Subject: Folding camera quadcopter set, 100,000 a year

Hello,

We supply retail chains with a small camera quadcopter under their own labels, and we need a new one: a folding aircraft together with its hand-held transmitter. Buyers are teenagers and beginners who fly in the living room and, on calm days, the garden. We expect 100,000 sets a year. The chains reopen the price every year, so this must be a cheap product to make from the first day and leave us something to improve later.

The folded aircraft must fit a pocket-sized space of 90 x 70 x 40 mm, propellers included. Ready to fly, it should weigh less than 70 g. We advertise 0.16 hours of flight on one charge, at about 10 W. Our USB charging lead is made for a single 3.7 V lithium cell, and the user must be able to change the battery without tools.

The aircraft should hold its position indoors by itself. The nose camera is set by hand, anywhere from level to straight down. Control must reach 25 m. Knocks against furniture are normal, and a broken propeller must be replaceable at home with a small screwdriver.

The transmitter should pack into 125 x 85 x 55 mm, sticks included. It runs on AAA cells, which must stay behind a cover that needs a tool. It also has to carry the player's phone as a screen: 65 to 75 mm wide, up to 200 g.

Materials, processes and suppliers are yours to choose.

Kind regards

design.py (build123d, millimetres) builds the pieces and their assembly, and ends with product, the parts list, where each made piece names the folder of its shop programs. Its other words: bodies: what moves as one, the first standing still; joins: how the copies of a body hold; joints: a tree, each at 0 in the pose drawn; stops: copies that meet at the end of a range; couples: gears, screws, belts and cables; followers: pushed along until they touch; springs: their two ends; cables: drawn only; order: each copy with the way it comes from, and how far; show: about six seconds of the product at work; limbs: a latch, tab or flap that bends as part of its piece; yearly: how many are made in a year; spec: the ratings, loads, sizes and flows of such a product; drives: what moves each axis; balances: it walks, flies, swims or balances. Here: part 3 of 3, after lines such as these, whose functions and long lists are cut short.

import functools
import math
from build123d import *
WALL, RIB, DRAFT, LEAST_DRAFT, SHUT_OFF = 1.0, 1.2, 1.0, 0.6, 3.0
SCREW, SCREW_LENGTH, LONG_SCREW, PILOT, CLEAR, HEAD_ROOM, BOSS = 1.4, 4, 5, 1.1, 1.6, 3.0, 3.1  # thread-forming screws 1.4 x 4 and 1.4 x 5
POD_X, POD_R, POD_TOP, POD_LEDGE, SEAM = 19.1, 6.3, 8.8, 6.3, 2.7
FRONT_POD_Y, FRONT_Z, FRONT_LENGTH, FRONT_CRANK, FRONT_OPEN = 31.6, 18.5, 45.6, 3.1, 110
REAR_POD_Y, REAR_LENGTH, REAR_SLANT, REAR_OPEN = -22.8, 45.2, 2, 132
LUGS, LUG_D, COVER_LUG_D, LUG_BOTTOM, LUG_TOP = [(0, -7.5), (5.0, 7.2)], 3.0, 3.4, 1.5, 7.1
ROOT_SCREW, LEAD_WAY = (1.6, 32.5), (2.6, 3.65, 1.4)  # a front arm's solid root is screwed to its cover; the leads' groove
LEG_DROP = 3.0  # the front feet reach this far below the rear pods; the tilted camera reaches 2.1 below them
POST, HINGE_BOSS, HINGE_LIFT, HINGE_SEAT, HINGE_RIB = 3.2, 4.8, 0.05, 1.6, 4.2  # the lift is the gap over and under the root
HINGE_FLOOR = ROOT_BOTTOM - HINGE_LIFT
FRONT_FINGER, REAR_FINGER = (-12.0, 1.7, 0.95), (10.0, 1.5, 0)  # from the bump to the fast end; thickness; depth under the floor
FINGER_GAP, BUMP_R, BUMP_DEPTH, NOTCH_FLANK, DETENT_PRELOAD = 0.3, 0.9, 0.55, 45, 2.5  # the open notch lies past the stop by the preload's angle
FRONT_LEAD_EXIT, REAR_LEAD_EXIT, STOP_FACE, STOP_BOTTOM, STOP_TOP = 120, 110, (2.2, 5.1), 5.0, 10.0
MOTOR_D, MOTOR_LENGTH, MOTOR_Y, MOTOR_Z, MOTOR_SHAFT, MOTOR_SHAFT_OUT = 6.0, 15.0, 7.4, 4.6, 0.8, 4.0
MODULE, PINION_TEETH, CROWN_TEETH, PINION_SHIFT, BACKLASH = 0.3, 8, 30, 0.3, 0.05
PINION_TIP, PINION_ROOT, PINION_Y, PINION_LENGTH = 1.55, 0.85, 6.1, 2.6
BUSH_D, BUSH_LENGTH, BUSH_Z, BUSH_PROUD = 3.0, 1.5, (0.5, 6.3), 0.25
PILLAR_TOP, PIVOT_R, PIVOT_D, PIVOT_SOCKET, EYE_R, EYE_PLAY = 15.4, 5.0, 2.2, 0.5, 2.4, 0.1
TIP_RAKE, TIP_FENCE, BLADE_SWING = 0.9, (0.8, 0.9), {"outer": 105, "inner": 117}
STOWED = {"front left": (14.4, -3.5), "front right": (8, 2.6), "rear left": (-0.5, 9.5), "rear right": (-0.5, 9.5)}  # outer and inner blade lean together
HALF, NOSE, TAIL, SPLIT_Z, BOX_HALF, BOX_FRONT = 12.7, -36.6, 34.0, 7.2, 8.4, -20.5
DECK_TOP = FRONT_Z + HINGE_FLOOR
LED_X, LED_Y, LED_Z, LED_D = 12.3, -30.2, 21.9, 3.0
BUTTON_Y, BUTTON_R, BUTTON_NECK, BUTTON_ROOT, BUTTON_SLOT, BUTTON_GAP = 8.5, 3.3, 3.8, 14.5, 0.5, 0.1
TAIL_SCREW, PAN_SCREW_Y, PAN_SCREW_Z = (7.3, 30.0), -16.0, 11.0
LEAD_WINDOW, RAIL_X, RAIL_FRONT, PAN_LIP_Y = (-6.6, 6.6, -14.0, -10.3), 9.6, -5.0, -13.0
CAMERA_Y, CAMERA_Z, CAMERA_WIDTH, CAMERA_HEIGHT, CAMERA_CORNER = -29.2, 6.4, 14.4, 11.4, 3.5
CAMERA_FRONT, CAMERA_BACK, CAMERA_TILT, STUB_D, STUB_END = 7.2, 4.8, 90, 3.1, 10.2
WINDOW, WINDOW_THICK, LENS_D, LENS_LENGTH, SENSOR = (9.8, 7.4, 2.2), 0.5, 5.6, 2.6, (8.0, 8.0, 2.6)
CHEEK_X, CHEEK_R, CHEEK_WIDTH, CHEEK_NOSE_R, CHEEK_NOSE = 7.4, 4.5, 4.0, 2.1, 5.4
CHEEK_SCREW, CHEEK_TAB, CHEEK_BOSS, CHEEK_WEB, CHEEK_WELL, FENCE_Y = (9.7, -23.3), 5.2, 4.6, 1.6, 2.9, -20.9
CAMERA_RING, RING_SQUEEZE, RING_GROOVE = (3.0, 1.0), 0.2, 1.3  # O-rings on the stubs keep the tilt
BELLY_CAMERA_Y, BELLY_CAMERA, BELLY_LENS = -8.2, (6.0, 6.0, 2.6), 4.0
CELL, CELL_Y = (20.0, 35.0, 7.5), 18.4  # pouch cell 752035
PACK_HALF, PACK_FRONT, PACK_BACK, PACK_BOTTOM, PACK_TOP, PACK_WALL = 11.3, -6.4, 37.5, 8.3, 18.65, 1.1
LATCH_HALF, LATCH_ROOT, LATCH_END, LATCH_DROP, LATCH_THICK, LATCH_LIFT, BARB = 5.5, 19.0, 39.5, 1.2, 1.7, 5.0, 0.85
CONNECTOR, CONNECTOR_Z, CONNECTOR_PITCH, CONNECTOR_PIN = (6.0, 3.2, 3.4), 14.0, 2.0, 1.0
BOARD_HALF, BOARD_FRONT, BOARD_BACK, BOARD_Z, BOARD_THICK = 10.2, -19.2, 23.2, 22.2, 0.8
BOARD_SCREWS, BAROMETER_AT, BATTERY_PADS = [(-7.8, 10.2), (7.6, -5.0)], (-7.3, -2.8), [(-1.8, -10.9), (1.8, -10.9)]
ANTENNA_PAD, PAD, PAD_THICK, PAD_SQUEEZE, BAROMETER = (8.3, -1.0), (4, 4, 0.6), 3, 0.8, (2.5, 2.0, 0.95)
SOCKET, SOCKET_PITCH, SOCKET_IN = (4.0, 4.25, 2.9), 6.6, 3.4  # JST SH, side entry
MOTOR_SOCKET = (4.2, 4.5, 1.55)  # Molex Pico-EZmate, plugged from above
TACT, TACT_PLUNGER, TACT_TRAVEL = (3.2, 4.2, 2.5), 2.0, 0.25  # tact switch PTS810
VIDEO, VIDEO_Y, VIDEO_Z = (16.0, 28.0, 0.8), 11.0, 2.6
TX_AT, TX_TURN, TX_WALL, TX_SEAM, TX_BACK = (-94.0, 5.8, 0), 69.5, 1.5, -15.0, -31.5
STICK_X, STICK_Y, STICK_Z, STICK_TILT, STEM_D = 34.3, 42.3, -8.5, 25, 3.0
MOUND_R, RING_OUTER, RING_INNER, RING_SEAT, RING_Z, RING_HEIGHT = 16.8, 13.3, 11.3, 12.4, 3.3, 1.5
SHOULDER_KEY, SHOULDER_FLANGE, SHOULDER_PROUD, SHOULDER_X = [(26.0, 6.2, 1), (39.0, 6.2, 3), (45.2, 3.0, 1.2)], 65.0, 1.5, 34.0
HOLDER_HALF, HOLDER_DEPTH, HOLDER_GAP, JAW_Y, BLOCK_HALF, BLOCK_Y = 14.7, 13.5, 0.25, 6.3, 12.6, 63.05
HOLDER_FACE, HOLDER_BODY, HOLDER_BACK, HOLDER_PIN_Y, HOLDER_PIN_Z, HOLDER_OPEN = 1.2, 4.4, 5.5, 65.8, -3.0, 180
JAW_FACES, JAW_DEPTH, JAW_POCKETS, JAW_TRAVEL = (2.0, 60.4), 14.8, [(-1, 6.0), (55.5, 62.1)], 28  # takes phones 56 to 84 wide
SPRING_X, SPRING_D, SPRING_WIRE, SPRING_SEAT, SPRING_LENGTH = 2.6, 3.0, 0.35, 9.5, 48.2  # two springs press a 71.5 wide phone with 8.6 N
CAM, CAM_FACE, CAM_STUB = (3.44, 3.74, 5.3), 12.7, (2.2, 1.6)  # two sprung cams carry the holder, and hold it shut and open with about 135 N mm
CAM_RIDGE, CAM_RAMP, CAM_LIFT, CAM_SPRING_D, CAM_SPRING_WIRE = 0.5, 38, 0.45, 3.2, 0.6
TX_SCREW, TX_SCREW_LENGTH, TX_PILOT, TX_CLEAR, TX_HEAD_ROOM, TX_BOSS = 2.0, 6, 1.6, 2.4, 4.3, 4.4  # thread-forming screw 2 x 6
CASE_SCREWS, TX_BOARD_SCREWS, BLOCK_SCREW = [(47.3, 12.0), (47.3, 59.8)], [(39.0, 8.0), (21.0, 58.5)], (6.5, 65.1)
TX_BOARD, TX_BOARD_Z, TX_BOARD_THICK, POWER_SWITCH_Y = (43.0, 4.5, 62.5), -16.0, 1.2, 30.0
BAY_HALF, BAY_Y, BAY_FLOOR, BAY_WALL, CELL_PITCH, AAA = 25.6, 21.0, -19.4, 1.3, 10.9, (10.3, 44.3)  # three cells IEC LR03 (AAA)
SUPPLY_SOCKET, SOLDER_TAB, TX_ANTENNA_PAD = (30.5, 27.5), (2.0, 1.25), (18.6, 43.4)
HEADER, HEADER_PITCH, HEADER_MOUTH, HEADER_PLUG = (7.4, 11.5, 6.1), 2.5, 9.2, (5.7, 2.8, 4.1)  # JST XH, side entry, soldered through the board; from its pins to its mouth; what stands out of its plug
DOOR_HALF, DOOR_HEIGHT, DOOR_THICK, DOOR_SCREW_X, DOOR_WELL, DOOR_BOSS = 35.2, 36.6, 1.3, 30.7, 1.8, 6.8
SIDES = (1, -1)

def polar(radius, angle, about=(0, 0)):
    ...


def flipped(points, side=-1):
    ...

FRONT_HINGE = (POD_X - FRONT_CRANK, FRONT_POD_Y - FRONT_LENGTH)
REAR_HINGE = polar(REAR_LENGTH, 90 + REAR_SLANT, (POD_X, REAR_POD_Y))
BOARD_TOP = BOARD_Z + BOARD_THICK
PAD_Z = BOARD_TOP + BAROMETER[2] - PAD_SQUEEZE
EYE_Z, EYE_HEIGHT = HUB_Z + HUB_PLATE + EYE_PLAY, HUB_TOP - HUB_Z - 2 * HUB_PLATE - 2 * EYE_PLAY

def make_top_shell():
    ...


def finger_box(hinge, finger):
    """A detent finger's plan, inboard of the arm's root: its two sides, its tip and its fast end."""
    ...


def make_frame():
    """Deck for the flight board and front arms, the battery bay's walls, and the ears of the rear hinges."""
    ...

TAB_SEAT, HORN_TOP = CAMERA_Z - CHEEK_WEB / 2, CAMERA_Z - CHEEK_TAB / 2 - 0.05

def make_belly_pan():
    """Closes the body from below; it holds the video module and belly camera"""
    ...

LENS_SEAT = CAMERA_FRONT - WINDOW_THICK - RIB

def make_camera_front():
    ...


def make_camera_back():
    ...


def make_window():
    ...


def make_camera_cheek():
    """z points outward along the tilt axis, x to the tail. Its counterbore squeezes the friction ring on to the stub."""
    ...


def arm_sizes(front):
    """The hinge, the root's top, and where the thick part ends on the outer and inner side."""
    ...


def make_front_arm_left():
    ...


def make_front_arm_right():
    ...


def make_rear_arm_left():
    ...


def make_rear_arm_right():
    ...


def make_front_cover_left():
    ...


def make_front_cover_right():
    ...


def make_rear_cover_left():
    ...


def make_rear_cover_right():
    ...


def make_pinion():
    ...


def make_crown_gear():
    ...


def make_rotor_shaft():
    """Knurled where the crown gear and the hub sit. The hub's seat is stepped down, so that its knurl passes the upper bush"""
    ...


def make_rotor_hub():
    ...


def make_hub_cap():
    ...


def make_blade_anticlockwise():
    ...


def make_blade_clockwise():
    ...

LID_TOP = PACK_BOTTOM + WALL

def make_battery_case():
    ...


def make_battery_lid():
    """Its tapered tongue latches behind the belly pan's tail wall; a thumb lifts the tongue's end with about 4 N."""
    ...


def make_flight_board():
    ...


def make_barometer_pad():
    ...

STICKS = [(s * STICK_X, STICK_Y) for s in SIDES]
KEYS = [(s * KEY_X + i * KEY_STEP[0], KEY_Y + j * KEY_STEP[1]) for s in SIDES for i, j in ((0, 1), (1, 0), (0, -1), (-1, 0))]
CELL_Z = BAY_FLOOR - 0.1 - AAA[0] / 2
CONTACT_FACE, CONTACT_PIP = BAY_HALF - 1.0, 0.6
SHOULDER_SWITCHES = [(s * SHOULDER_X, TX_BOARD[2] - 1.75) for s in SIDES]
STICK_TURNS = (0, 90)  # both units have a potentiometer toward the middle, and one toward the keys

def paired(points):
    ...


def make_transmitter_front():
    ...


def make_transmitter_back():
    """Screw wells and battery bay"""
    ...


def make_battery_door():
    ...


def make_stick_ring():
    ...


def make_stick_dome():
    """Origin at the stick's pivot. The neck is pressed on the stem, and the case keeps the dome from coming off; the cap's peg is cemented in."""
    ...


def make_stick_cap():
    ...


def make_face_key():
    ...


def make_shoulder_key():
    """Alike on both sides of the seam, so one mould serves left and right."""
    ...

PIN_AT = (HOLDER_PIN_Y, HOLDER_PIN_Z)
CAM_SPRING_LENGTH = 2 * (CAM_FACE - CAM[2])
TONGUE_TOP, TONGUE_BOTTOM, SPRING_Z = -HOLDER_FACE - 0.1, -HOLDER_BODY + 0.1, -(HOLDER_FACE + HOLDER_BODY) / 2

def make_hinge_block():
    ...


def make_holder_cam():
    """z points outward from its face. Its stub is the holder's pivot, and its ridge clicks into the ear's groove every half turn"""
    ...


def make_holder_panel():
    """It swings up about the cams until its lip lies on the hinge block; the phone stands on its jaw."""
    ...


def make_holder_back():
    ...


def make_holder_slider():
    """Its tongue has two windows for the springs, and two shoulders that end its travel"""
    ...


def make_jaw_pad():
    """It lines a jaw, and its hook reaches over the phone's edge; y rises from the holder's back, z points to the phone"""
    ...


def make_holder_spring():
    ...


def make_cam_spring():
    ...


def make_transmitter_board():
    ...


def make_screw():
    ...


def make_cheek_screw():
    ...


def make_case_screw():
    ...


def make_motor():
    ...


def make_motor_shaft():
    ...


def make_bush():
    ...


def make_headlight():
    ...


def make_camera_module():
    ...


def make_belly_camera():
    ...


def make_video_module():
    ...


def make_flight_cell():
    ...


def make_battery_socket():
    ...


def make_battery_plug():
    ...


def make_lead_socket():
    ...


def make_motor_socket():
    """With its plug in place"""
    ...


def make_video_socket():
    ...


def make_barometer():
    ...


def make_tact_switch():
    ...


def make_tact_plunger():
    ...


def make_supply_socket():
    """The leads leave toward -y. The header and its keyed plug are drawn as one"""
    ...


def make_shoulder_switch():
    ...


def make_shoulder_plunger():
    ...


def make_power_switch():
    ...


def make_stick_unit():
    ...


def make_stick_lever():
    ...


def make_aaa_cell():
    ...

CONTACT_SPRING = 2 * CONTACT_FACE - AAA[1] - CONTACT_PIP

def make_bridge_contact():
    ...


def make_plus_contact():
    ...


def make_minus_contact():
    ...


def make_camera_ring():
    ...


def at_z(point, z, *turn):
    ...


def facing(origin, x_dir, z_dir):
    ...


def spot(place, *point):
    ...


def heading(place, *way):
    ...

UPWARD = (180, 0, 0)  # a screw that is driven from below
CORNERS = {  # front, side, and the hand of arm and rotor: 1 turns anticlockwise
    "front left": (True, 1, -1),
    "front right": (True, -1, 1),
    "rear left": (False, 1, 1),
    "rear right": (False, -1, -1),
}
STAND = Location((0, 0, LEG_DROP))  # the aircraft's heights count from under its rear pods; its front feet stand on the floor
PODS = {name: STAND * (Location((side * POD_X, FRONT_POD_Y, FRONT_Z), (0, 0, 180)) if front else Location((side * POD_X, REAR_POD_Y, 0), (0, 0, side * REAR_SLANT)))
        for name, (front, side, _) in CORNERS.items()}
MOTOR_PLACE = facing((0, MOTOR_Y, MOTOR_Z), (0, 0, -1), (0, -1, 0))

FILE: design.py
PINION_PLACE = MOTOR_PLACE * Location((0, 0, MOTOR_Y - PINION_Y))


def blade_places(name):
    """The outer and the inner blade, stowed along the arm."""
    hand, (outer, inner) = CORNERS[name][2], STOWED[name]
    return [PODS[name] * Location((hand * s * PIVOT_R, 0, EYE_Z), (0, 0, 90 + hand * s * lean)) for s, lean in ((1, outer), (-1, inner))]


CAMERA = STAND * facing((0, CAMERA_Y, CAMERA_Z), (1, 0, 0), (0, -1, 0))
TX = facing(TX_AT, (*polar(1, TX_TURN), 0), (*polar(1, TX_TURN - 90), 0))
FRONT_SOCKETS = [STAND * at_z((k * SOCKET_PITCH, BOARD_FRONT + SOCKET_IN), BOARD_TOP) for k in (1, -1, 0)]  # left motor, right motor, headlights
REAR_SOCKETS = [STAND * at_z((k * SOCKET_PITCH, BOARD_BACK - SOCKET_IN), BOARD_TOP, 0, 0, 180) for k in (1, -1, 0)]  # left motor, right motor, video
SUPPLY_PLACE = facing((*SUPPLY_SOCKET, TX_BOARD_Z - TX_BOARD_THICK), (0, -1, 0), (0, 0, -1))  # on the back of the transmitter's board; its leads leave toward +x


def contact_place(side, rows):
    return TX * facing((side * CONTACT_FACE, BAY_Y + rows * CELL_PITCH, CELL_Z), (0, 1, 0), (-side, 0, 0))


if __name__ == "__main__":
    screw, case_screw, bush, socket, tact = make_screw(), make_case_screw(), make_bush(), make_lead_socket(), make_tact_switch()
    motor, motor_shaft, pinion, crown, shaft = make_motor(), make_motor_shaft(), make_pinion(), make_crown_gear(), make_rotor_shaft()
    hub, hub_cap, clockwise, anticlockwise = make_rotor_hub(), make_hub_cap(), make_blade_clockwise(), make_blade_anticlockwise()
    cheek, headlight, key, shoulder_key, side_switch = make_camera_cheek(), make_headlight(), make_face_key(), make_shoulder_key(), make_shoulder_switch()
    ring, dome, cap, stick_unit, lever = make_stick_ring(), make_stick_dome(), make_stick_cap(), make_stick_unit(), make_stick_lever()
    aaa, bridge, plunger, side_plunger = make_aaa_cell(), make_bridge_contact(), make_tact_plunger(), make_shoulder_plunger()
    camera_ring, cheek_screw, motor_socket = make_camera_ring(), make_cheek_screw(), make_motor_socket()
    holder_spring, holder_cam, jaw_pad = make_holder_spring(), make_holder_cam(), make_jaw_pad()
    here, pods = STAND, PODS.values()
    assembly = Compound(children=[
        here * make_frame(),  # Frame-1
        here * make_top_shell(),  # Top shell-1
        here * make_belly_pan(),  # Belly pan-1
        *[here * facing((s * LED_X, LED_Y, LED_Z), (1, 0, 0), (0, -1, 0)) * headlight for s in SIDES],  # Headlight
        *[here * at_z(at, FRONT_Z + HINGE_SEAT, *UPWARD) * screw for at in paired([FRONT_HINGE, TAIL_SCREW])],  # Shell screw
        *[here * at_z(at, HINGE_SEAT, *UPWARD) * screw for at in paired([REAR_HINGE])],  # Pan screw
        here * at_z((0, PAN_SCREW_Y), PAN_SCREW_Z, *UPWARD) * screw,  # Pan screw-3
        here * at_z((0, 0), BOARD_Z) * make_flight_board(),  # Flight board-1
        *[here * at_z(at, BOARD_TOP) * screw for at in BOARD_SCREWS],  # Board screw
        *[place * motor_socket for place in FRONT_SOCKETS[:2] + REAR_SOCKETS[:2]],  # Motor socket
        FRONT_SOCKETS[2] * socket,  # Headlight socket-1
        REAR_SOCKETS[2] * make_video_socket(),  # Video socket-1
        here * at_z((0, BUTTON_Y), BOARD_TOP) * tact,  # Power switch-1
        here * at_z((0, BUTTON_Y), BOARD_TOP + TACT[2]) * plunger,  # Power plunger-1
        here * at_z(BAROMETER_AT, BOARD_TOP) * make_barometer(),  # Barometer-1
        here * at_z(BAROMETER_AT, PAD_Z) * make_barometer_pad(),  # Barometer pad-1
        here * at_z((0, VIDEO_Y), VIDEO_Z) * make_video_module(),  # Video module-1
        here * at_z((0, BELLY_CAMERA_Y), HINGE_FLOOR) * make_belly_camera(),  # Belly camera-1
        here * at_z((0, PACK_FRONT - 0.1), CONNECTOR_Z) * make_battery_plug(),  # Battery plug-1
        here * make_battery_case(),  # Battery case-1
        here * make_battery_lid(),  # Battery lid-1
        here * at_z((0, CELL_Y), PACK_TOP - WALL - CELL[2]) * make_flight_cell(),  # Flight battery-1
        here * at_z((0, PACK_FRONT), CONNECTOR_Z) * make_battery_socket(),  # Battery socket-1
        CAMERA * make_camera_front(),  # Camera front-1
        CAMERA * make_camera_back(),  # Camera back-1
        CAMERA * Location((0, 0, LENS_SEAT)) * make_camera_module(),  # Camera module-1
        CAMERA * Location((0, 0, CAMERA_FRONT - WINDOW_THICK)) * make_window(),  # Camera window-1
        *[here * facing((s * (CHEEK_X + RING_GROOVE / 2), CAMERA_Y, CAMERA_Z), (0, 1, 0), (s, 0, 0)) * camera_ring for s in SIDES],  # Camera friction ring
        *[here * facing((s * CHEEK_X, CAMERA_Y, CAMERA_Z), (0, 1, 0), (s, 0, 0)) * cheek for s in SIDES],  # Camera cheek
        *[here * at_z(at, TAB_SEAT + CHEEK_WEB) * cheek_screw for at in paired([CHEEK_SCREW])],  # Cheek screw
        PODS["front left"] * make_front_arm_left(),  # Front arm left-1
        PODS["front right"] * make_front_arm_right(),  # Front arm right-1
        PODS["rear left"] * make_rear_arm_left(),  # Rear arm left-1
        PODS["rear right"] * make_rear_arm_right(),  # Rear arm right-1
        PODS["front left"] * make_front_cover_left(),  # Front cover left-1
        PODS["front right"] * make_front_cover_right(),  # Front cover right-1
        PODS["rear left"] * make_rear_cover_left(),  # Rear cover left-1
        PODS["rear right"] * make_rear_cover_right(),  # Rear cover right-1
        *[PODS[name] * at_z(at, LUG_BOTTOM, *UPWARD) * screw for name in PODS for at in flipped(LUGS, CORNERS[name][2])],  # Arm screw
        *[PODS[name] * at_z(*flipped([ROOT_SCREW], CORNERS[name][2]), LUG_BOTTOM, *UPWARD) * screw for name in ("front left", "front right")],  # Root screw
        *[pod * Location((0, 0, z)) * bush for pod in pods for z in BUSH_Z],  # Bush
        *[pod * MOTOR_PLACE * motor for pod in pods],  # Motor
        *[pod * MOTOR_PLACE * motor_shaft for pod in pods],  # Motor shaft
        *[pod * PINION_PLACE * pinion for pod in pods],  # Pinion
        *[pod * crown for pod in pods],  # Crown gear
        *[pod * shaft for pod in pods],  # Rotor shaft
        *[pod * hub for pod in pods],  # Rotor hub
        *[pod * hub_cap for pod in pods],  # Hub cap
        *[pod * Location((0, 0, PILLAR_TOP + WALL)) * screw for pod in pods],  # Hub screw
        *[place * clockwise for name in ("front left", "rear right") for place in blade_places(name)],  # Propeller blade CW
        *[place * anticlockwise for name in ("front right", "rear left") for place in blade_places(name)],  # Propeller blade CCW
        TX * make_transmitter_front(),  # Transmitter front-1
        TX * make_transmitter_back(),  # Transmitter back-1
        TX * make_battery_door(),  # Battery door-1
        TX * Location((0, 0, TX_BOARD_Z - TX_BOARD_THICK)) * make_transmitter_board(),  # Transmitter board-1
        *[TX * at_z(at, RING_Z) * ring for at in STICKS],  # Stick ring
        *[TX * at_z(at, TX_BOARD_Z, 0, 0, turn) * stick_unit for at, turn in zip(STICKS, STICK_TURNS)],  # Stick unit
        *[TX * at_z(at, STICK_Z) * lever for at in STICKS],  # Stick lever
        *[TX * at_z(at, STICK_Z) * dome for at in STICKS],  # Stick dome
        *[TX * at_z(at, STICK_Z) * cap for at in STICKS],  # Stick cap
        *[TX * at_z(at, 0) * key for at in KEYS],  # Face key
        *[TX * at_z(at, TX_BOARD_Z) * tact for at in KEYS],  # Key switch
        *[TX * at_z(at, TX_BOARD_Z + TACT[2]) * plunger for at in KEYS],  # Key plunger
        *[TX * Location((0, 0, TX_SEAM), (0, turn, 0)) * shoulder_key for turn in (0, 180)],  # Shoulder key
        *[TX * at_z(at, TX_BOARD_Z) * side_switch for at in SHOULDER_SWITCHES],  # Shoulder switch
        *[TX * at_z(at, TX_BOARD_Z) * side_plunger for at in SHOULDER_SWITCHES],  # Shoulder plunger
        TX * at_z((0, POWER_SWITCH_Y), TX_BOARD_Z) * make_power_switch(),  # Slide switch-1
        TX * SUPPLY_PLACE * make_supply_socket(),  # Supply socket-1
        TX * make_hinge_block(),  # Hinge block-1
        TX * make_holder_panel(),  # Holder panel-1
        TX * make_holder_back(),  # Holder back-1
        TX * make_holder_slider(),  # Holder slider-1
        *[TX * facing((0, y, -HOLDER_BACK), (s, 0, 0), (0, *polar(1, -LEAST_DRAFT if s > 0 else 180 + LEAST_DRAFT))) * jaw_pad for s, y in zip(SIDES, JAW_FACES)],  # Jaw pad
        *[TX * facing((s * SPRING_X, SPRING_SEAT, SPRING_Z), (1, 0, 0), (0, 1, 0)) * holder_spring for s in SIDES],  # Holder spring
        *[TX * facing((s * CAM_FACE, *PIN_AT), (0, 1, 0), (s, 0, 0)) * holder_cam for s in SIDES],  # Holder cam
        TX * facing((CAM_SPRING_LENGTH / 2, *PIN_AT), (0, 1, 0), (-1, 0, 0)) * make_cam_spring(),  # Cam spring-1
        *[TX * facing((s * (CONTACT_SPRING - CONTACT_FACE), BAY_Y + k * CELL_PITCH, CELL_Z), (0, 1, 0), (s, 0, 0)) * aaa for k, s in ((-1, 1), (0, -1), (1, 1))],  # AAA cell
        *[contact_place(s, -s / 2) * bridge for s in SIDES],  # Bridge contact
        contact_place(1, 1) * make_plus_contact(),  # Plus contact-1
        contact_place(-1, -1) * make_minus_contact(),  # Minus contact-1
        *[TX * at_z(at, TX_BOARD_Z - TX_WALL, *UPWARD) * case_screw for at in paired(CASE_SCREWS)],  # Case screw
        *[TX * at_z(at, TX_BOARD_Z - TX_BOARD_THICK, *UPWARD) * case_screw for at in paired(TX_BOARD_SCREWS)],  # Transmitter board screw
        *[TX * at_z(at, TX_SEAM, *UPWARD) * case_screw for at in paired([BLOCK_SCREW])],  # Block screw
        *[TX * at_z((s * DOOR_SCREW_X, BAY_Y), TX_BACK + DOOR_WELL, *UPWARD) * case_screw for s in SIDES],  # Door screw
    ])


# ---------------------------------------------------------------- product

ORANGE, BLACK, CASE_BLACK = "#ff6a2b plastic", "#1d1d20 plastic", "#323134 plastic"
UP, DOWN = [0, 0, 1], [0, 0, -1]
FACE, BACK = heading(TX, 0, 0, 1), heading(TX, 0, 0, -1)
AWAY, CARRIED, FLOWN = heading(TX, 0, *polar(1, 90 - 35)), 55, 100
MOTOR_NAME = "coreless brushed DC motor 615, 6 x 15 mm, 3.7 V, 67000 rpm, 0.85 ohm"
STICK_NAME = "joystick unit, two 5k potentiometers, spring centred, through-hole with four frame legs"
SHOULDER_NAME = "tact switch, side push, through-hole with two anchor legs, 50 mA"


def copies(name, *numbers):
    return [f"{name}-{n}" for n in numbers]


def own(name, material="ABS", finish=BLACK, **more):
    return {name: {"folder": name.lower().replace(" ", "_"), "material": material, "finish": finish, **more}}


def bought(name, what, material, finish, grams, **more):
    return {name: {"bought": what, "material": material, "finish": finish, "grams": grams, **more}}


def put(names, way=UP, travel=20, **more):
    return {"put": [names] if isinstance(names, str) else names, "from": way, "travel": travel, **more}

def first(name):
    return {"put": [name]}


pieces = {
    **own("Frame", finish=ORANGE), **own("Top shell", finish=ORANGE), **own("Belly pan", finish=ORANGE), **own("Camera cheek", finish=ORANGE),
    **own("Camera front"), **own("Camera back"), **own("Camera window", "PC", "clear"),
    **{k: v for name in CORNERS for part in ("arm", "cover") for k, v in own(name.capitalize().replace(" ", f" {part} ")).items()},
    **own("Pinion", "PA6", "white plastic"), **own("Crown gear", "acetal (POM)", "white plastic"), **own("Rotor shaft", "stainless steel 304", "stainless steel"),
    **own("Rotor hub"), **own("Hub cap"), **own("Propeller blade CW", "PP", CASE_BLACK), **own("Propeller blade CCW", "PP", CASE_BLACK),
    **own("Battery case", finish=ORANGE), **own("Battery lid", finish=ORANGE), **own("Barometer pad", "foam", "black foam"),
    **own("Flight board", "FR4", "green"), **own("Transmitter board", "FR4", "green"),
    **{k: v for name in ("Transmitter front", "Transmitter back", "Battery door", "Stick cap", "Face key", "Shoulder key", "Hinge block", "Holder panel", "Holder back", "Holder slider")
       for k, v in own(name, finish=CASE_BLACK).items()},
    **own("Stick dome"), **own("Stick ring", finish="chrome"), **own("Holder spring", "spring steel", "steel"), **own("Cam spring", "spring steel", "steel"),
    **own("Holder cam", "acetal (POM)"), **own("Jaw pad", "rubber EPDM", "black rubber"),
    **{name: {"bought": f"TAPPING {SCREW}x{SCREW_LENGTH}"} for name in ("Shell screw", "Pan screw", "Board screw", "Arm screw", "Root screw")},
    "Cheek screw": {"bought": f"TAPPING {SCREW}x{LONG_SCREW}"},
    "Hub screw": {"bought": f"TAPPING {SCREW}x{SCREW_LENGTH}", "finish": "blackened steel"},
    **{name: {"bought": f"TAPPING {TX_SCREW:g}x{TX_SCREW_LENGTH}"} for name in ("Case screw", "Transmitter board screw", "Block screw", "Door screw")},
    "Headlight": {"bought": "LED 3", "finish": "clear"}, "AAA cell": {"bought": "CELL AAA"},
    "Camera friction ring": {"bought": "ORING {:g}x{:g}".format(*CAMERA_RING)},
    **bought("Motor", MOTOR_NAME, "steel", "nickel", 2.1), **bought("Motor shaft", MOTOR_NAME, "steel", "steel", 0.07),
    **bought("Bush", "oil-filled sintered bronze plain bearing 1.5 x 3 x 1.5", "sintered bronze", "bronze", 0.05),
    **bought("Camera module", "camera module 1080p with lens and ribbon, 2.8 V", "plastic", "#3a3a44 plastic", 0.6),
    **bought("Belly camera", "optical-flow camera module with ribbon, 2.8 V", "plastic", BLACK, 0.3),
    **bought("Video module", "Wi-Fi video module for two cameras, 3.7 V 0.3 A", "FR4", "green", 2.8),
    **bought("Flight battery", "LiPo battery 752035, 3.7 V 0.45 Ah 25C, with protection board and thermistor", "aluminium", "aluminium", 12.5),
    **bought("Battery socket", "battery socket, 2 poles, 2 mm pitch, polarised, with flange, 10 A", "PA6", "white plastic", 0.15),
    **bought("Battery plug", "battery plug, 2 poles, 2 mm pitch, polarised, with flange, 10 A", "PA6", "white plastic", 0.15),
    **bought("Motor socket", "Molex Pico-EZmate connector 78171-0002 with keyed plug, 2.5 A", "PA6", BLACK, 0.05),
    **bought("Headlight socket", "JST SH connector SM02B-SRSS-TB with keyed plug, 1 A", "PA6", "white plastic", 0.06),
    **bought("Supply socket", "JST XH connector S2B-XH-A with keyed plug, 3 A", "PA6", "white plastic", 0.5),
    **bought("Video socket", "JST SH connector SM03B-SRSS-TB with keyed plug, 1 A", "PA6", "white plastic", 0.08),
    **bought("Barometer", "pressure sensor BMP280", "steel", "nickel", 0.01),
    **{k: v for name in ("Power switch", "Key switch") for k, v in bought(name, "tact switch PTS810, 50 mA", "PA6", "nickel", 0.06).items()},
    **{k: v for name in ("Power plunger", "Key plunger") for k, v in bought(name, "tact switch PTS810, 50 mA", "PA6", BLACK, 0.005).items()},
    **bought("Shoulder plunger", SHOULDER_NAME, "PA6", BLACK, 0.01),
    **bought("Shoulder switch", SHOULDER_NAME, "PA6", BLACK, 0.2), **bought("Slide switch", "slide switch SPDT, 0.3 A", "PA6", "nickel", 0.3),
    **bought("Stick unit", STICK_NAME, "steel", "nickel", 4.0), **bought("Stick lever", STICK_NAME, "PA6", BLACK, 0.5),
    **bought("Bridge contact", "AAA battery contact, dual, barbed", "steel", "nickel", 0.6),
    **bought("Plus contact", "AAA battery contact, positive, barbed, with solder tab", "steel", "nickel", 0.25),
    **bought("Minus contact", "AAA battery contact, spring, barbed, with solder tab", "steel", "nickel", 0.35),
}

bodies = dict.fromkeys(("transmitter", "fuselage"))
joins, joints, stops, couples, drives, limbs, followers, cables, arm_steps, rotor_steps = ([] for _ in range(10))


def cable(d, finish, *way):
    """way: (body, point) from one end to the other; each point takes its direction from its neighbours."""
    points = [Vector(*(spot(STAND, *p) if body in ("fuselage", "battery") else p)) for body, p in way]
    legs = [(b - a).normalized() for a, b in zip(points, points[1:])]
    cables.append({"d": d, "finish": f"{finish} rubber", "through": [
        [body, list(p), [round(v, 3) for v in (a + b).normalized()]] for (body, _), p, a, b in zip(way, points, [legs[0], *legs], [*legs, legs[-1]])]})


GEAR_RATIO = CROWN_TEETH / PINION_TEETH
BLADES = {"front left": ("CW", 1), "rear right": ("CW", 3), "front right": ("CCW", 1), "rear left": ("CCW", 3)}
UNFOLDED, SPREAD = {}, {}
for n, (name, (front, side, hand)) in enumerate(CORNERS.items(), 1):
    pod, link, rotor, motor_body = PODS[name], f"{name} arm", f"{name} rotor", f"{name} motor"
    shell, cover = (name.capitalize().replace(" ", f" {part} ") + "-1" for part in ("arm", "cover"))
    bushes, screws = copies("Bush", 2 * n - 1, 2 * n), copies("Arm screw", 2 * n - 1, 2 * n) + (copies("Root screw", n) if front else [])
    can, spindle, small, large, axle, hub_n, cap_n, screw_n = (f"{p}-{n}" for p in ("Motor", "Motor shaft", "Pinion", "Crown gear", "Rotor shaft", "Rotor hub", "Hub cap", "Hub screw"))
    blades = copies(f"Propeller blade {BLADES[name][0]}", BLADES[name][1], BLADES[name][1] + 1)
    hinge, level, travel, carrier = (FRONT_HINGE, FRONT_Z, FRONT_OPEN, "Frame-1") if front else (REAR_HINGE, 0, REAR_OPEN, "Belly pan-1")
    fold, finger = f"{name} fold", f"{name} detent"
    before = {"pick up": CARRIED, **({} if front else {fold.replace("rear", "front"): FRONT_OPEN})}
    UNFOLDED[fold] = travel
    bodies.update({link: [shell, cover, can, *bushes, *screws], rotor: [axle, large, hub_n, cap_n, screw_n], motor_body: [spindle, small]})
    # Each bush is also shut in between its shoulder and the crown gear; gear and hub sit on knurls; the motor, which runs warm, is bonded in its saddles
    joins += [[bushes[0], cover, "press"], [bushes[1], shell, "press"], [can, shell, "glue"], [small, spindle, "press"], [large, axle, "press"], [hub_n, axle, "press"]]
    joints.append({"name": fold, "type": "hinge", "on": "fuselage", "moves": link, "at": [side * hinge[0], hinge[1], level + SEAM + LEG_DROP], "axis": [0, 0, hand], "range": [0, travel],
                   "holds_by": [carrier, cover], "after": before})
    stops.append({"joint": fold, "at": travel, "between": [shell, "Top shell-1" if front else "Frame-1"]})
    x0, x1, tip, root = finger_box(hinge, FRONT_FINGER if front else REAR_FINGER)
    bend = round(math.degrees((BUMP_DEPTH + 0.05) / abs(root - hinge[1])), 1)
    xs, ys = sorted((side * (x0 - 0.3), side * (x1 + 1.0))), sorted(y + math.copysign(0.2, tip - root) for y in (tip, root))
    limbs.append({"name": finger, "of": carrier, "box": [[xs[0], ys[0], level - 1], [xs[1], ys[1], level + (SEAM if front else SPLIT_Z)]], "at": [side * (x0 + x1) / 2, root, level + HINGE_FLOOR], "axis": [0, 0, -hand], "range": [0, bend]})
    followers.append({"joint": finger, "between": [finger, cover], "toward": -1})
    spread = {}
    for blade_name, place, s, lean, kind in zip(blades, blade_places(name), (1, -1), STOWED[name], ("outer", "inner")):
        body = f"{name} {kind} blade"
        bodies[body] = [blade_name]
        spread[body] = 90 + lean
        joints.append({"name": body, "type": "hinge", "on": rotor, "moves": body, "at": spot(place, 0, 0, EYE_HEIGHT / 2), "axis": [0, 0, -hand * s], "range": [0, spread[body] + BLADE_SWING[kind]],
                       "after": {**before, fold: travel}})
    SPREAD.update(spread)
    joints.append({"name": rotor, "type": "hinge", "on": link, "moves": rotor, "at": spot(pod, 0, 0, MOTOR_Z), "axis": [0, 0, hand], "after": {**before, fold: travel, **spread}})
    joints.append({"name": motor_body, "type": "hinge", "on": link, "moves": motor_body, "at": spot(pod, 0, MOTOR_Y, MOTOR_Z), "axis": heading(pod, 0, hand, 0)})
    couples.append({"follows": motor_body, "drive": rotor, "ratio": GEAR_RATIO, "between": [small, large]})
    drives.append({"joint": rotor, "by": [can, spindle], "rated": 0.0016, "peak": 0.004, "speed": 66000, "brake": False})  # at 1.0 A, and at the 2.4 A to which the controller limits it; hover asks 0.0012
    nose_way, tail_way = heading(pod, 0, -1, 0), heading(pod, 0, 1, 0)
    arm_steps += [
        {"group": motor_body, "steps": [{"put": [can, spindle]}, put(small, nose_way, 8)]},
        {"group": f"{name} spindle", "steps": [first(axle), put(large, UP, 12)]},
        {"group": f"{name} cover", "steps": [first(cover), put(bushes[0], UP, 6)]},
        {"group": link, "steps": [first(shell), put(bushes[1], DOWN, 10), put(f"@{motor_body}", DOWN, 10), put(f"@{name} spindle", DOWN, 14), put(f"@{name} cover", DOWN, 8), put(screws, DOWN, 8)]},
    ]
    (rotor_steps if front else arm_steps[-1]["steps"]).extend([put(hub_n, UP, 8), put(blades[1], UP, 6), put(blades[0], UP, 6), put(cap_n, UP, 5), put(screw_n, UP, 6)])

bodies["camera"] = ["Camera front-1", "Camera back-1", "Camera module-1", "Camera window-1", *copies("Camera friction ring", 1, 2)]
bodies["battery"] = ["Battery case-1", "Battery lid-1", "Flight battery-1", "Battery socket-1"]
bodies["holder"] = ["Holder panel-1", "Holder back-1", "Jaw pad-2", *copies("Holder spring", 1, 2)]
bodies["holder slider"] = ["Holder slider-1", "Jaw pad-1"]
bodies["right cam"], bodies["left cam"] = ["Holder cam-1", "Cam spring-1"], ["Holder cam-2"]
joints += [
    {"name": "camera tilt", "type": "hinge", "on": "fuselage", "moves": "camera", "at": [0, CAMERA_Y, CAMERA_Z + LEG_DROP], "axis": [1, 0, 0], "range": [0, CAMERA_TILT], "lifted": True, "holds_by": ["Camera friction ring-1", "Camera cheek-1"]},
    {"name": "battery", "type": "slide", "on": "fuselage", "moves": "battery", "at": [0, TAIL, CONNECTOR_Z + LEG_DROP], "axis": [0, 1, 0], "range": [0, 45], "comes_out": True, "after": {"battery latch": LATCH_LIFT}, "holds_by": ["Battery lid-1", "Belly pan-1"]},
    {"name": "pick up", "type": "slide", "on": "transmitter", "moves": "fuselage", "at": [0, 0, CONNECTOR_Z + LEG_DROP], "axis": AWAY, "range": [0, FLOWN], "loose": True},
    {"name": "holder", "type": "hinge", "on": "transmitter", "moves": "holder", "at": spot(TX, 0, *PIN_AT), "axis": heading(TX, -1, 0, 0), "range": [0, HOLDER_OPEN], "holds_by": ["Holder cam-1", "Holder panel-1"]},
    {"name": "holder slider", "type": "slide", "on": "holder", "moves": "holder slider", "at": spot(TX, 0, JAW_Y, SPRING_Z), "axis": DOWN, "range": [0, JAW_TRAVEL], "after": {"holder": HOLDER_OPEN}},
]
stops.append({"joint": "holder", "at": HOLDER_OPEN, "between": ["Holder panel-1", "Hinge block-1"]})
springs = [{"copy": "Cam spring-1", "from": ["right cam", spot(TX, CAM_SPRING_LENGTH / 2, *PIN_AT)], "to": ["left cam", spot(TX, -CAM_SPRING_LENGTH / 2, *PIN_AT)]}]
for n, (name, s) in enumerate(zip(("right cam", "left cam"), SIDES), 1):
    joints.append({"name": name, "type": "slide", "on": "transmitter", "moves": name, "at": spot(TX, s * (CAM_FACE - CAM[2] / 2), *PIN_AT), "axis": heading(TX, -s, 0, 0), "range": [0, CAM_LIFT + 0.05]})
    followers.append({"joint": name, "between": [f"Holder cam-{n}", "Holder panel-1"], "toward": -1})
    springs.append({"copy": f"Holder spring-{n}", "from": ["holder", spot(TX, s * SPRING_X, SPRING_SEAT, SPRING_Z)], "to": ["holder slider", spot(TX, s * SPRING_X, SPRING_SEAT + SPRING_LENGTH, SPRING_Z)]})
for n, (name, at) in enumerate(zip(("right stick", "left stick"), STICKS), 1):
    bodies[name] = [f"{p}-{n}" for p in ("Stick lever", "Stick dome", "Stick cap")]
    joins += [[f"Stick dome-{n}", f"Stick lever-{n}", "press"], [f"Stick cap-{n}", f"Stick dome-{n}", "glue"], [f"Stick ring-{n}", "Transmitter front-1", "glue"]]
    joints.append({"name": name, "type": "ball", "on": "transmitter", "moves": name, "at": spot(TX, *at, STICK_Z), "axis": FACE,
                   "range": [-STICK_TILT, STICK_TILT], "holds_by": [f"Stick unit-{n}", f"Stick lever-{n}"]})
KEY_UNITS = [(f"key {n}", f"Face key-{n}", f"Key switch-{n}", f"Key plunger-{n}", spot(TX, *at, 0), BACK) for n, at in enumerate(KEYS, 1)]
KEY_UNITS += [(f"shoulder key {n}", f"Shoulder key-{n}", f"Shoulder switch-{n}", f"Shoulder plunger-{n}", spot(TX, at[0], SHOULDER_FLANGE, TX_SEAM), DOWN) for n, at in enumerate(SHOULDER_SWITCHES, 1)]
for name, top, switch, pusher, at, way in KEY_UNITS:
    bodies[name] = [top, pusher]
    joints.append({"name": name, "type": "slide", "on": "transmitter", "moves": name, "at": at, "axis": way, "range": [0, TACT_TRAVEL], "holds_by": [switch, pusher]})
limbs += [  # a limb's box counts in its piece's own heights, its axis from the floor; the detents' axes are upright, so any height serves
    {"name": "power button", "of": "Top shell-1", "box": [[-BUTTON_R - 0.2, BUTTON_Y - BUTTON_R - 0.2, BOARD_TOP], [BUTTON_R + 0.2, BUTTON_Y + BUTTON_R, 32]],
     "at": [0, BUTTON_ROOT, 30 + LEG_DROP], "axis": [1, 0, 0], "range": [0, round(math.degrees(TACT_TRAVEL / (BUTTON_ROOT - BUTTON_Y)), 1)], "with": ["Power plunger-1"]},  # the switch's stroke alone: the button first crosses its idle gap
    {"name": "battery latch", "of": "Battery lid-1", "box": [[-LATCH_HALF - 0.3, LATCH_ROOT, SPLIT_Z - BARB - 0.5], [LATCH_HALF + 0.3, LATCH_END + 1, LID_TOP + 0.9]], "at": [0, LATCH_ROOT, PACK_BOTTOM + LATCH_THICK / 2 + LEG_DROP], "axis": [1, 0, 0], "range": [0, LATCH_LIFT]},
]

ON_FLIGHT_BOARD = [*copies("Motor socket", 1, 2, 3, 4), "Headlight socket-1", "Video socket-1", "Power switch-1", "Barometer-1"]
ON_TX_BOARD = [*copies("Key switch", *range(1, 9)), *copies("Shoulder switch", 1, 2), "Slide switch-1", "Supply socket-1"]
CONTACTS = [*copies("Bridge contact", 1, 2), "Plus contact-1", "Minus contact-1"]
joins += [
    *[[name, "Flight board-1", "solder"] for name in ON_FLIGHT_BOARD],
    *[[name, "Transmitter board-1", "solder"] for name in ON_TX_BOARD + copies("Stick unit", 1, 2)],
    *[[name, "Transmitter back-1", "press"] for name in CONTACTS],  # their barbs bite into the ribs
    *[[name, "Top shell-1", "glue"] for name in copies("Headlight", 1, 2)],
    *[[name, "Camera front-1", "glue"] for name in ("Camera back-1", "Camera module-1", "Camera window-1")],
    *[[name, "Battery case-1", "glue"] for name in ("Battery lid-1", "Flight battery-1", "Battery socket-1")],
    ["Barometer pad-1", "Top shell-1", "glue"],  # open-cell foam; the shell presses it dry on to the sensor's port
    ["Video module-1", "Belly pan-1", "glue"], ["Belly camera-1", "Belly pan-1", "glue"],  # double-sided tape
    ["Battery plug-1", "Frame-1", "glue"],  # only against dropping out of its slot: the flanges take the plugging force
    *[[name, "Camera front-1", "press"] for name in copies("Camera friction ring", 1, 2)],  # stretched over the stubs
    ["Holder back-1", "Holder panel-1", "glue"], ["Jaw pad-1", "Holder slider-1", "glue"], ["Jaw pad-2", "Holder panel-1", "glue"],
]

# Supply: one LiPo cell, 3.7 V, 2.6 A in hover and 5 A at full throttle, through its protection board (which reads the thermistor), the battery plug and two AWG 22 leads to J1 and J8 of the flight board.
#   The pack is charged out of the aircraft, through its socket, by a bought USB charging lead (4.2 V, 0.45 A)
#   Battery rail: the four motors (0.75 A each while switched on in hover, 1.2 A at full throttle; Q1 to Q4 through J2 to J5, AWG 30), the headlights (30 mA; Q5 through J6)
#   and the video module (0.3 A; Q6 through J7). The rotors hover at about 9100 rpm. With the drop in cell and leads, full throttle lifts about 102 g at 4.1 V, 87 g at 3.7 V and 80 g at 3.5 V.
#   All four motor plugs have the battery rail on pin 1 and the switch on pin 2.
#   The crown gear lies under the pinion and turns the hand round: the clockwise rotors (front left, rear right) take the motors that turn anticlockwise seen from the shaft's end,
#   with white and black leads, and the anticlockwise rotors take the clockwise motors, with red and blue leads.
#   Each motor's current returns through a 20 milliohm shunt, which an amplifier reads (U5 to U8, gain 20: 0.4 V an ampere). By these the controller holds each motor under 2.4 A (9.9 A in all), and stops all four when a rotor is blocked for 0.3 s.
#   3.0 V rail, 31 mA, from U4: controller and radio U1, inertial sensor U2, barometer U3, amplifiers U5 to U8. The video module feeds both cameras through their ribbons.
#   The power button wakes the controller or sends it to sleep. Asleep, in reset or on the transmitter's stop command, pull-downs hold all gates off. No brakes, no encoders.
# Transmitter: three AAA cells, 4.5 V, 25 mA, through two leads, a keyed plug and the slide switch to its 3.0 V regulator.
MOTOR_LEAD, LEAD, SUPPLY_LEAD, UNDER_BOARD, RISER_Y = 0.6, 0.5, 1.3, DECK_TOP + 0.45, -12.2
PLUG_Z, PLUG_REACH = BOARD_TOP + SOCKET[2] / 2, SOCKET[1] / 2 + 1.8 - SOCKET_IN
MOTOR_PLUG = (BOARD_TOP + 1.0, MOTOR_SOCKET[1] / 2 + 0.25 - SOCKET_IN)  # height of the leads, and where the plug ends, measured outward from the board's edge: negative, as it stops short of it


def round_the_edge(x, lane, edge, height, reach):
    """From under the flight board round its front or rear edge into a plug."""
    way, turn = math.copysign(1, edge), (height - UNDER_BOARD) / 2
    return [("fuselage", p) for p in ((lane, edge - way, UNDER_BOARD), (lane, edge + way * 1.6, UNDER_BOARD), ((lane + x) / 2, edge + way * (1.6 + turn), UNDER_BOARD + turn),
                                      (x, edge + way * 1.6, height), (x, edge + way * reach, height))]


def to_rear_socket(x, lane, *plug):
    """Up through the deck's window, and back under the flight board."""
    return [("fuselage", p) for p in ((lane, RISER_Y, 9), (lane, RISER_Y, UNDER_BOARD - 2), (lane, RISER_Y + 2, UNDER_BOARD + 0.3), (lane, RISER_Y + 5, UNDER_BOARD + 0.2))] + round_the_edge(x, lane, BOARD_BACK, *plug)


for name, (front, side, hand) in CORNERS.items():
    (hx, hy), out = arm_sizes(front)[0], FRONT_LEAD_EXIT if front else REAR_LEAD_EXIT
    for k, colour in zip((-1, 1) if front else (1, -1), ("red", "blue") if hand > 0 else ("white", "black")):  # red or white goes to pin 1
        z, tail, plug_x = SEAM + 0.7 + 0.32 * k, MOTOR_Y + MOTOR_LENGTH, side * SOCKET_PITCH + 0.6 * k
        bend = (LEAD_WAY[0] + LEAD_WAY[1]) / 2 if front else 2.4
        past = [(ROOT_SCREW[0] - 2.5, ROOT_SCREW[1] + y, z) for y in (-2, 0.8)] if front else []
        inside = [(0.5 * k, tail, MOTOR_Z), (0.5 * k, tail + 2, MOTOR_Z), *past, (hx + bend, hy - 9.2, z), (hx + bend, hy - 3, z),
                  *[(*polar(r, a, (hx, hy)), z) for r, a in ((bend, 10), (bend, out / 2), (3.1, out - 18), (4.0, out - 1), (5.0 if front else 6.3, out + 2))]]
        way = [(f"{name} arm", spot(PODS[name], hand * x, y, z)) for x, y, z in inside]
        if front:  # the first point in the fuselage lies as far from the stowed exit as from the open one
            lane = side * 5.4 + 0.6 * k
            way += [("fuselage", (side * 8.0, FRONT_HINGE[1] - 0.4 + 0.3 * k, FRONT_Z + SEAM + 0.1 + 0.1 * k)), ("fuselage", (lane, FRONT_HINGE[1] - 2.2, UNDER_BOARD + 0.5))] + round_the_edge(plug_x, lane, BOARD_FRONT, *MOTOR_PLUG)
        else:
            lane = side * (4.7 + 0.35 * k)
            channel = side * (RAIL_X + 1.2)
            way += [("fuselage", p) for p in ((channel, REAR_HINGE[1], z + 1.4), (channel, 16, z + 1.8), (channel, RAIL_FRONT + 1, z + 1.8), (side * RAIL_X, RAIL_FRONT - 1.6, z + 1.8), (lane + side, -9.4, z + 2))]
            way += to_rear_socket(plug_x, lane, *MOTOR_PLUG)
        cable(MOTOR_LEAD, colour, *way)
for k, colour in zip((-1, 0, 1), ("red", "black", "yellow")):
    lane, z = -3.3 + 0.55 * k, VIDEO_Z + VIDEO[2]
    cable(LEAD, colour, *[("fuselage", p) for p in ((-6.4 + 0.55 * k, 2, z), (-6.4 + 0.55 * k, -1, z + 1.2), (lane - 1, -8.5, z + 2))], *to_rear_socket(k, lane, PLUG_Z, PLUG_REACH))
for (x, y), colour in zip(BATTERY_PADS, ("black", "red")):
    back = PACK_FRONT - 0.1 - CONNECTOR[1]
    cable(SUPPLY_LEAD, colour, *[("battery", (x, end, CONNECTOR_Z - 0.4)) for end in (CELL_Y - CELL[1] / 2, PACK_FRONT + CONNECTOR[1])])
    cable(SUPPLY_LEAD, colour, *[("fuselage", (0.6 * x, *p)) for p in ((back, CONNECTOR_Z), (back - 2.6, CONNECTOR_Z + 2.6), (y - 0.8, BOARD_Z - 2.5))], ("fuselage", (x, y, BOARD_Z)))
for s in SIDES:  # the headlights' leads are 40 long, so that they are plugged in with the shell lying beside; they lie in a loop in the nose
    for k, colour in zip(SIDES, ("red", "black")):
        z = LED_Z + 0.3 + 0.6 * s + 0.25 * k
        loop = [(s * x, LED_Y + y, z) for x, y in ((8, 4.4), (6, -0.8), (2, -2.6), (-5, -2.6), (-7.6, 0.6), (-6, 4.4))]
        cable(0.4, colour, *[("fuselage", p) for p in ((s * LED_X + k, LED_Y + 3.9, LED_Z), (s * (LED_X - 1) + k, LED_Y + 5.4, z), *loop,
                                                    (-s * 2.4, BOARD_FRONT - 4.4, PLUG_Z + 0.3 * k), (0.5 * k, BOARD_FRONT - 2, PLUG_Z), (0.5 * k, BOARD_FRONT - PLUG_REACH, PLUG_Z))])
RIBBON_END = (VIDEO_Y - VIDEO[1] / 2 + 0.5, VIDEO_Z + VIDEO[2] + 0.5)  # the cameras' ribbons are 4 wide, and drawn by their thickness
cable(0.2, "orange", *[("camera", spot(CAMERA, 0, 0, z)) for z in (LENS_SEAT - LENS_LENGTH - SENSOR[2], -CAMERA_BACK - 0.3)],
      *[("fuselage", p) for p in ((0, *polar(8, CAMERA_TILT / 2, (CAMERA_Y, CAMERA_Z))), (0, BOX_FRONT, SPLIT_Z + 4), (3.4, BOX_FRONT + 2, SPLIT_Z + 2.4), (4.8, PAN_SCREW_Y, SPLIT_Z), (2.6, -7, 5), (2.2, *RIBBON_END))])
cable(0.2, "orange", *[("fuselage", p) for p in ((-1, BELLY_CAMERA_Y + BELLY_CAMERA[1] / 2, 3.6), (-1, -3.8, 3.9), (-1, *RIBBON_END))])
x, y = ANTENNA_PAD  # the three wire aerials, each free at its far end
cable(0.4, "white", *[("fuselage", p) for p in ((x, y, BOARD_TOP), (x + 0.2, y + 0.5, BOARD_TOP + 1.8), (x + 1.2, y + 4, 26.4), (x + 1.4, y + 28, 26.6))])
x, y = TX_ANTENNA_PAD
cable(0.4, "white", *[("transmitter", spot(TX, *p)) for p in ((x, y, TX_BOARD_Z - TX_BOARD_THICK), (x - 0.3, y + 0.6, TX_BOARD_Z - 2.4), (x - 2, y + 4, TX_BOARD_Z - 2.9), (x - 12, y + 14, TX_BOARD_Z - 3), (x - 24, y + 15, TX_BOARD_Z - 3))])
cable(0.4, "grey", *[("fuselage", p) for p in ((6.6, 22, VIDEO_Z + VIDEO[2]), (6.4, 24.5, 5), (3, 26.5, 5.5), (-6.4, 26, 5.5), (-8, 19.5, 5.8))])
SUPPLY_LOOPS = {  # the cells' leads are long enough to be plugged in with the case open; the minus lead runs round the battery bay
    "red": (1, [(30, 34, -22.5), (32, 46, -25), (40, 52, -25), (48, 44, -25), (49.5, 33, -22.5)]),
    "black": (-1, [(-29.5, 13, -20.2), (-29.5, 34, -20.4), (-27, 42.5, -22), (27, 42.5, -22), (38, 40, -22), (46.5, 36, -19), (49, 30, -19)]),
}
for colour, (s, loop) in SUPPLY_LOOPS.items():
    tab = [(s * x, BAY_Y + s * CELL_PITCH, BAY_FLOOR + 0.6) for x in (CONTACT_FACE + 0.3, BAY_HALF + 2.2)]
    plug = [spot(SUPPLY_PLACE, -s * HEADER_PITCH / 2, -HEADER_MOUTH - HEADER_PLUG[1] - y, HEADER[2] / 2) for y in (3, 0)]
    cable(0.6, colour, *[("transmitter", spot(TX, *p)) for p in (*tab, *loop, *plug)])

order = [
    *arm_steps,
    {"group": "flight board", "steps": [first("Flight board-1"), put([c for c in ON_FLIGHT_BOARD if c != "Power switch-1"], UP, 6), put(["Power switch-1", "Power plunger-1"], UP, 6)]},
    {"group": "top shell", "steps": [first("Top shell-1"), put(copies("Headlight", 1, 2), [0, 1, 0], 20, path=[[0, 5.6, 0], [0, 0, -14]]), put("Barometer pad-1", DOWN, 10)]},
    {"group": "camera", "steps": [first("Camera front-1"), put("Camera module-1", [0, 1, 0], 10), put("Camera back-1", [0, 1, 0], 8), put("Camera window-1", [0, -1, 0], 4),
                                  put("Camera friction ring-1", [1, 0, 0], 5), put("Camera friction ring-2", [-1, 0, 0], 5), put("Camera cheek-1", [1, 0, 0], 6), put("Camera cheek-2", [-1, 0, 0], 6)]},
    {"group": "battery", "steps": [first("Battery case-1"), put(["Flight battery-1", "Battery socket-1"], DOWN, 12), put("Battery lid-1", DOWN, 6)]},
    {"group": "frame", "steps": [first("Frame-1"), put("Battery plug-1", DOWN, 12)]},
    # The aircraft is built from the belly up. The leads from below are stood up through the deck's window as the frame comes down, and laid on the open deck
    first("Belly pan-1"), put(["Video module-1", "Belly camera-1"], UP, 14), put("@camera", UP, 14), put(copies("Cheek screw", 1, 2), UP, 8),
    put("@rear left arm", UP, 12), put("@rear right arm", UP, 12), put("@frame", UP, 20), put(copies("Pan screw", 1, 2, 3), DOWN, 16), put("@front left arm", UP, 25), put("@front right arm", UP, 25),
    # The battery plug's two leads pass through the board and are soldered from above; all plugs go in before the shell is closed
    put("@flight board", UP, 8), put(copies("Board screw", 1, 2), UP, 8), put("@top shell", UP, 20), put(copies("Shell screw", 2, 4), DOWN, 26),
    put(copies("Shell screw", 1, 3), DOWN, 26),  # the front hinges' screws, driven with the rear arms swung open
    *rotor_steps, put("@battery", [0, 1, 0], 48),
    {"group": "holder panel", "steps": [first("Holder panel-1"), put("Holder slider-1", BACK, 14), put(copies("Holder spring", 1, 2), BACK, 8), put("Holder back-1", BACK, 14),
                                        put("Jaw pad-1", UP, 5), put("Jaw pad-2", DOWN, 5)]},
    {"group": "holder", "steps": [first("Hinge block-1"), put("Cam spring-1", heading(TX, 1, 0, 0), 22), put("Holder cam-1", heading(TX, 1, 0, 0), 7), put("Holder cam-2", heading(TX, -1, 0, 0), 7),
                                  put("@holder panel", DOWN, 10, aside={f"Holder cam-{n}": heading(TX, s * (BLOCK_HALF + 0.1 - CAM_FACE - CAM_STUB[1]), 0, 0) for n, s in enumerate(SIDES, 1)})]},  # the stubs are pinched in, and spring into the ears
    {"group": "transmitter board", "steps": [first("Transmitter board-1"), put("Slide switch-1", FACE, 8), put("Supply socket-1", BACK, 6), *[put(list(unit[2:4]), FACE, 8) for unit in KEY_UNITS],
                                             *[put([f"Stick unit-{n}", f"Stick lever-{n}"], FACE, 15) for n in (1, 2)], put(copies("Stick dome", 1, 2), FACE, 20), put(copies("Stick cap", 1, 2), FACE, 10)]},
    {"group": "transmitter back", "steps": [first("Transmitter back-1"), put(CONTACTS, BACK, 14)]},
    {"group": "transmitter", "steps": [
        first("Transmitter front-1"), put(copies("Stick ring", 1, 2), FACE, 5), put("@holder", FACE, 16), put(copies("Block screw", 1, 2), BACK, 10),
        put(copies("Face key", *range(1, 9)), BACK, 20), put(copies("Shoulder key", 1, 2), BACK, 14), put("@transmitter board", BACK, 40), put(copies("Transmitter board screw", 1, 2, 3, 4), BACK, 10),
        put("@transmitter back", BACK, 12), put(copies("Case screw", 1, 2, 3, 4), BACK, 22), put(copies("AAA cell", 1, 2, 3), BACK, 14), put("Battery door-1", BACK, 6), put(copies("Door screw", 1, 2), BACK, 8)]},
    put("@transmitter", UP, 80),
]
bodies["fuselage"] = [
    "Frame-1", "Top shell-1", "Belly pan-1", "Flight board-1", *ON_FLIGHT_BOARD, "Power plunger-1", "Barometer pad-1", "Video module-1", "Belly camera-1", "Battery plug-1",
    *[c for name in ("Headlight", "Board screw", "Camera cheek", "Cheek screw") for c in copies(name, 1, 2)], *copies("Shell screw", 1, 2, 3, 4), *copies("Pan screw", 1, 2, 3),
]
bodies["transmitter"] = [
    "Transmitter front-1", "Transmitter back-1", "Transmitter board-1", "Battery door-1", "Hinge block-1", *ON_TX_BOARD, *CONTACTS,
    *[c for name in ("Stick ring", "Stick unit", "Block screw", "Door screw") for c in copies(name, 1, 2)],
    *copies("AAA cell", 1, 2, 3), *copies("Case screw", 1, 2, 3, 4), *copies("Transmitter board screw", 1, 2, 3, 4),
]

product = {
    "name": "Foldable mini camera quadcopter with its transmitter",
    "yearly": 100000,
    "pieces": pieces,
    "bodies": bodies,
    "joins": joins,
    "joints": joints,
    "stops": stops,
    "couples": couples,
    "limbs": limbs,
    "followers": followers,
    "springs": springs,
    "drives": drives,
    "balances": True,
    "cables": cables,
    "order": order,
    "show": [
        {"move": {"pick up": CARRIED}, "seconds": 0.6},
        {"move": {k: v for k, v in UNFOLDED.items() if "front" in k}, "seconds": 1},
        {"move": {k: v for k, v in UNFOLDED.items() if "rear" in k}, "seconds": 1},
        {"move": SPREAD, "seconds": 0.7},
        {"light": True, "seconds": 0.3},
        {"move": {**{f"{name} rotor": 1440 for name in CORNERS}, "pick up": FLOWN, "left stick.tilt": 20, "camera tilt": 45}, "seconds": 3, "steady": True},
    ],
    "spec": {"grams": 60 + 100, "volts": 3.7, "watts": 10, "run_hours": 0.16},
}
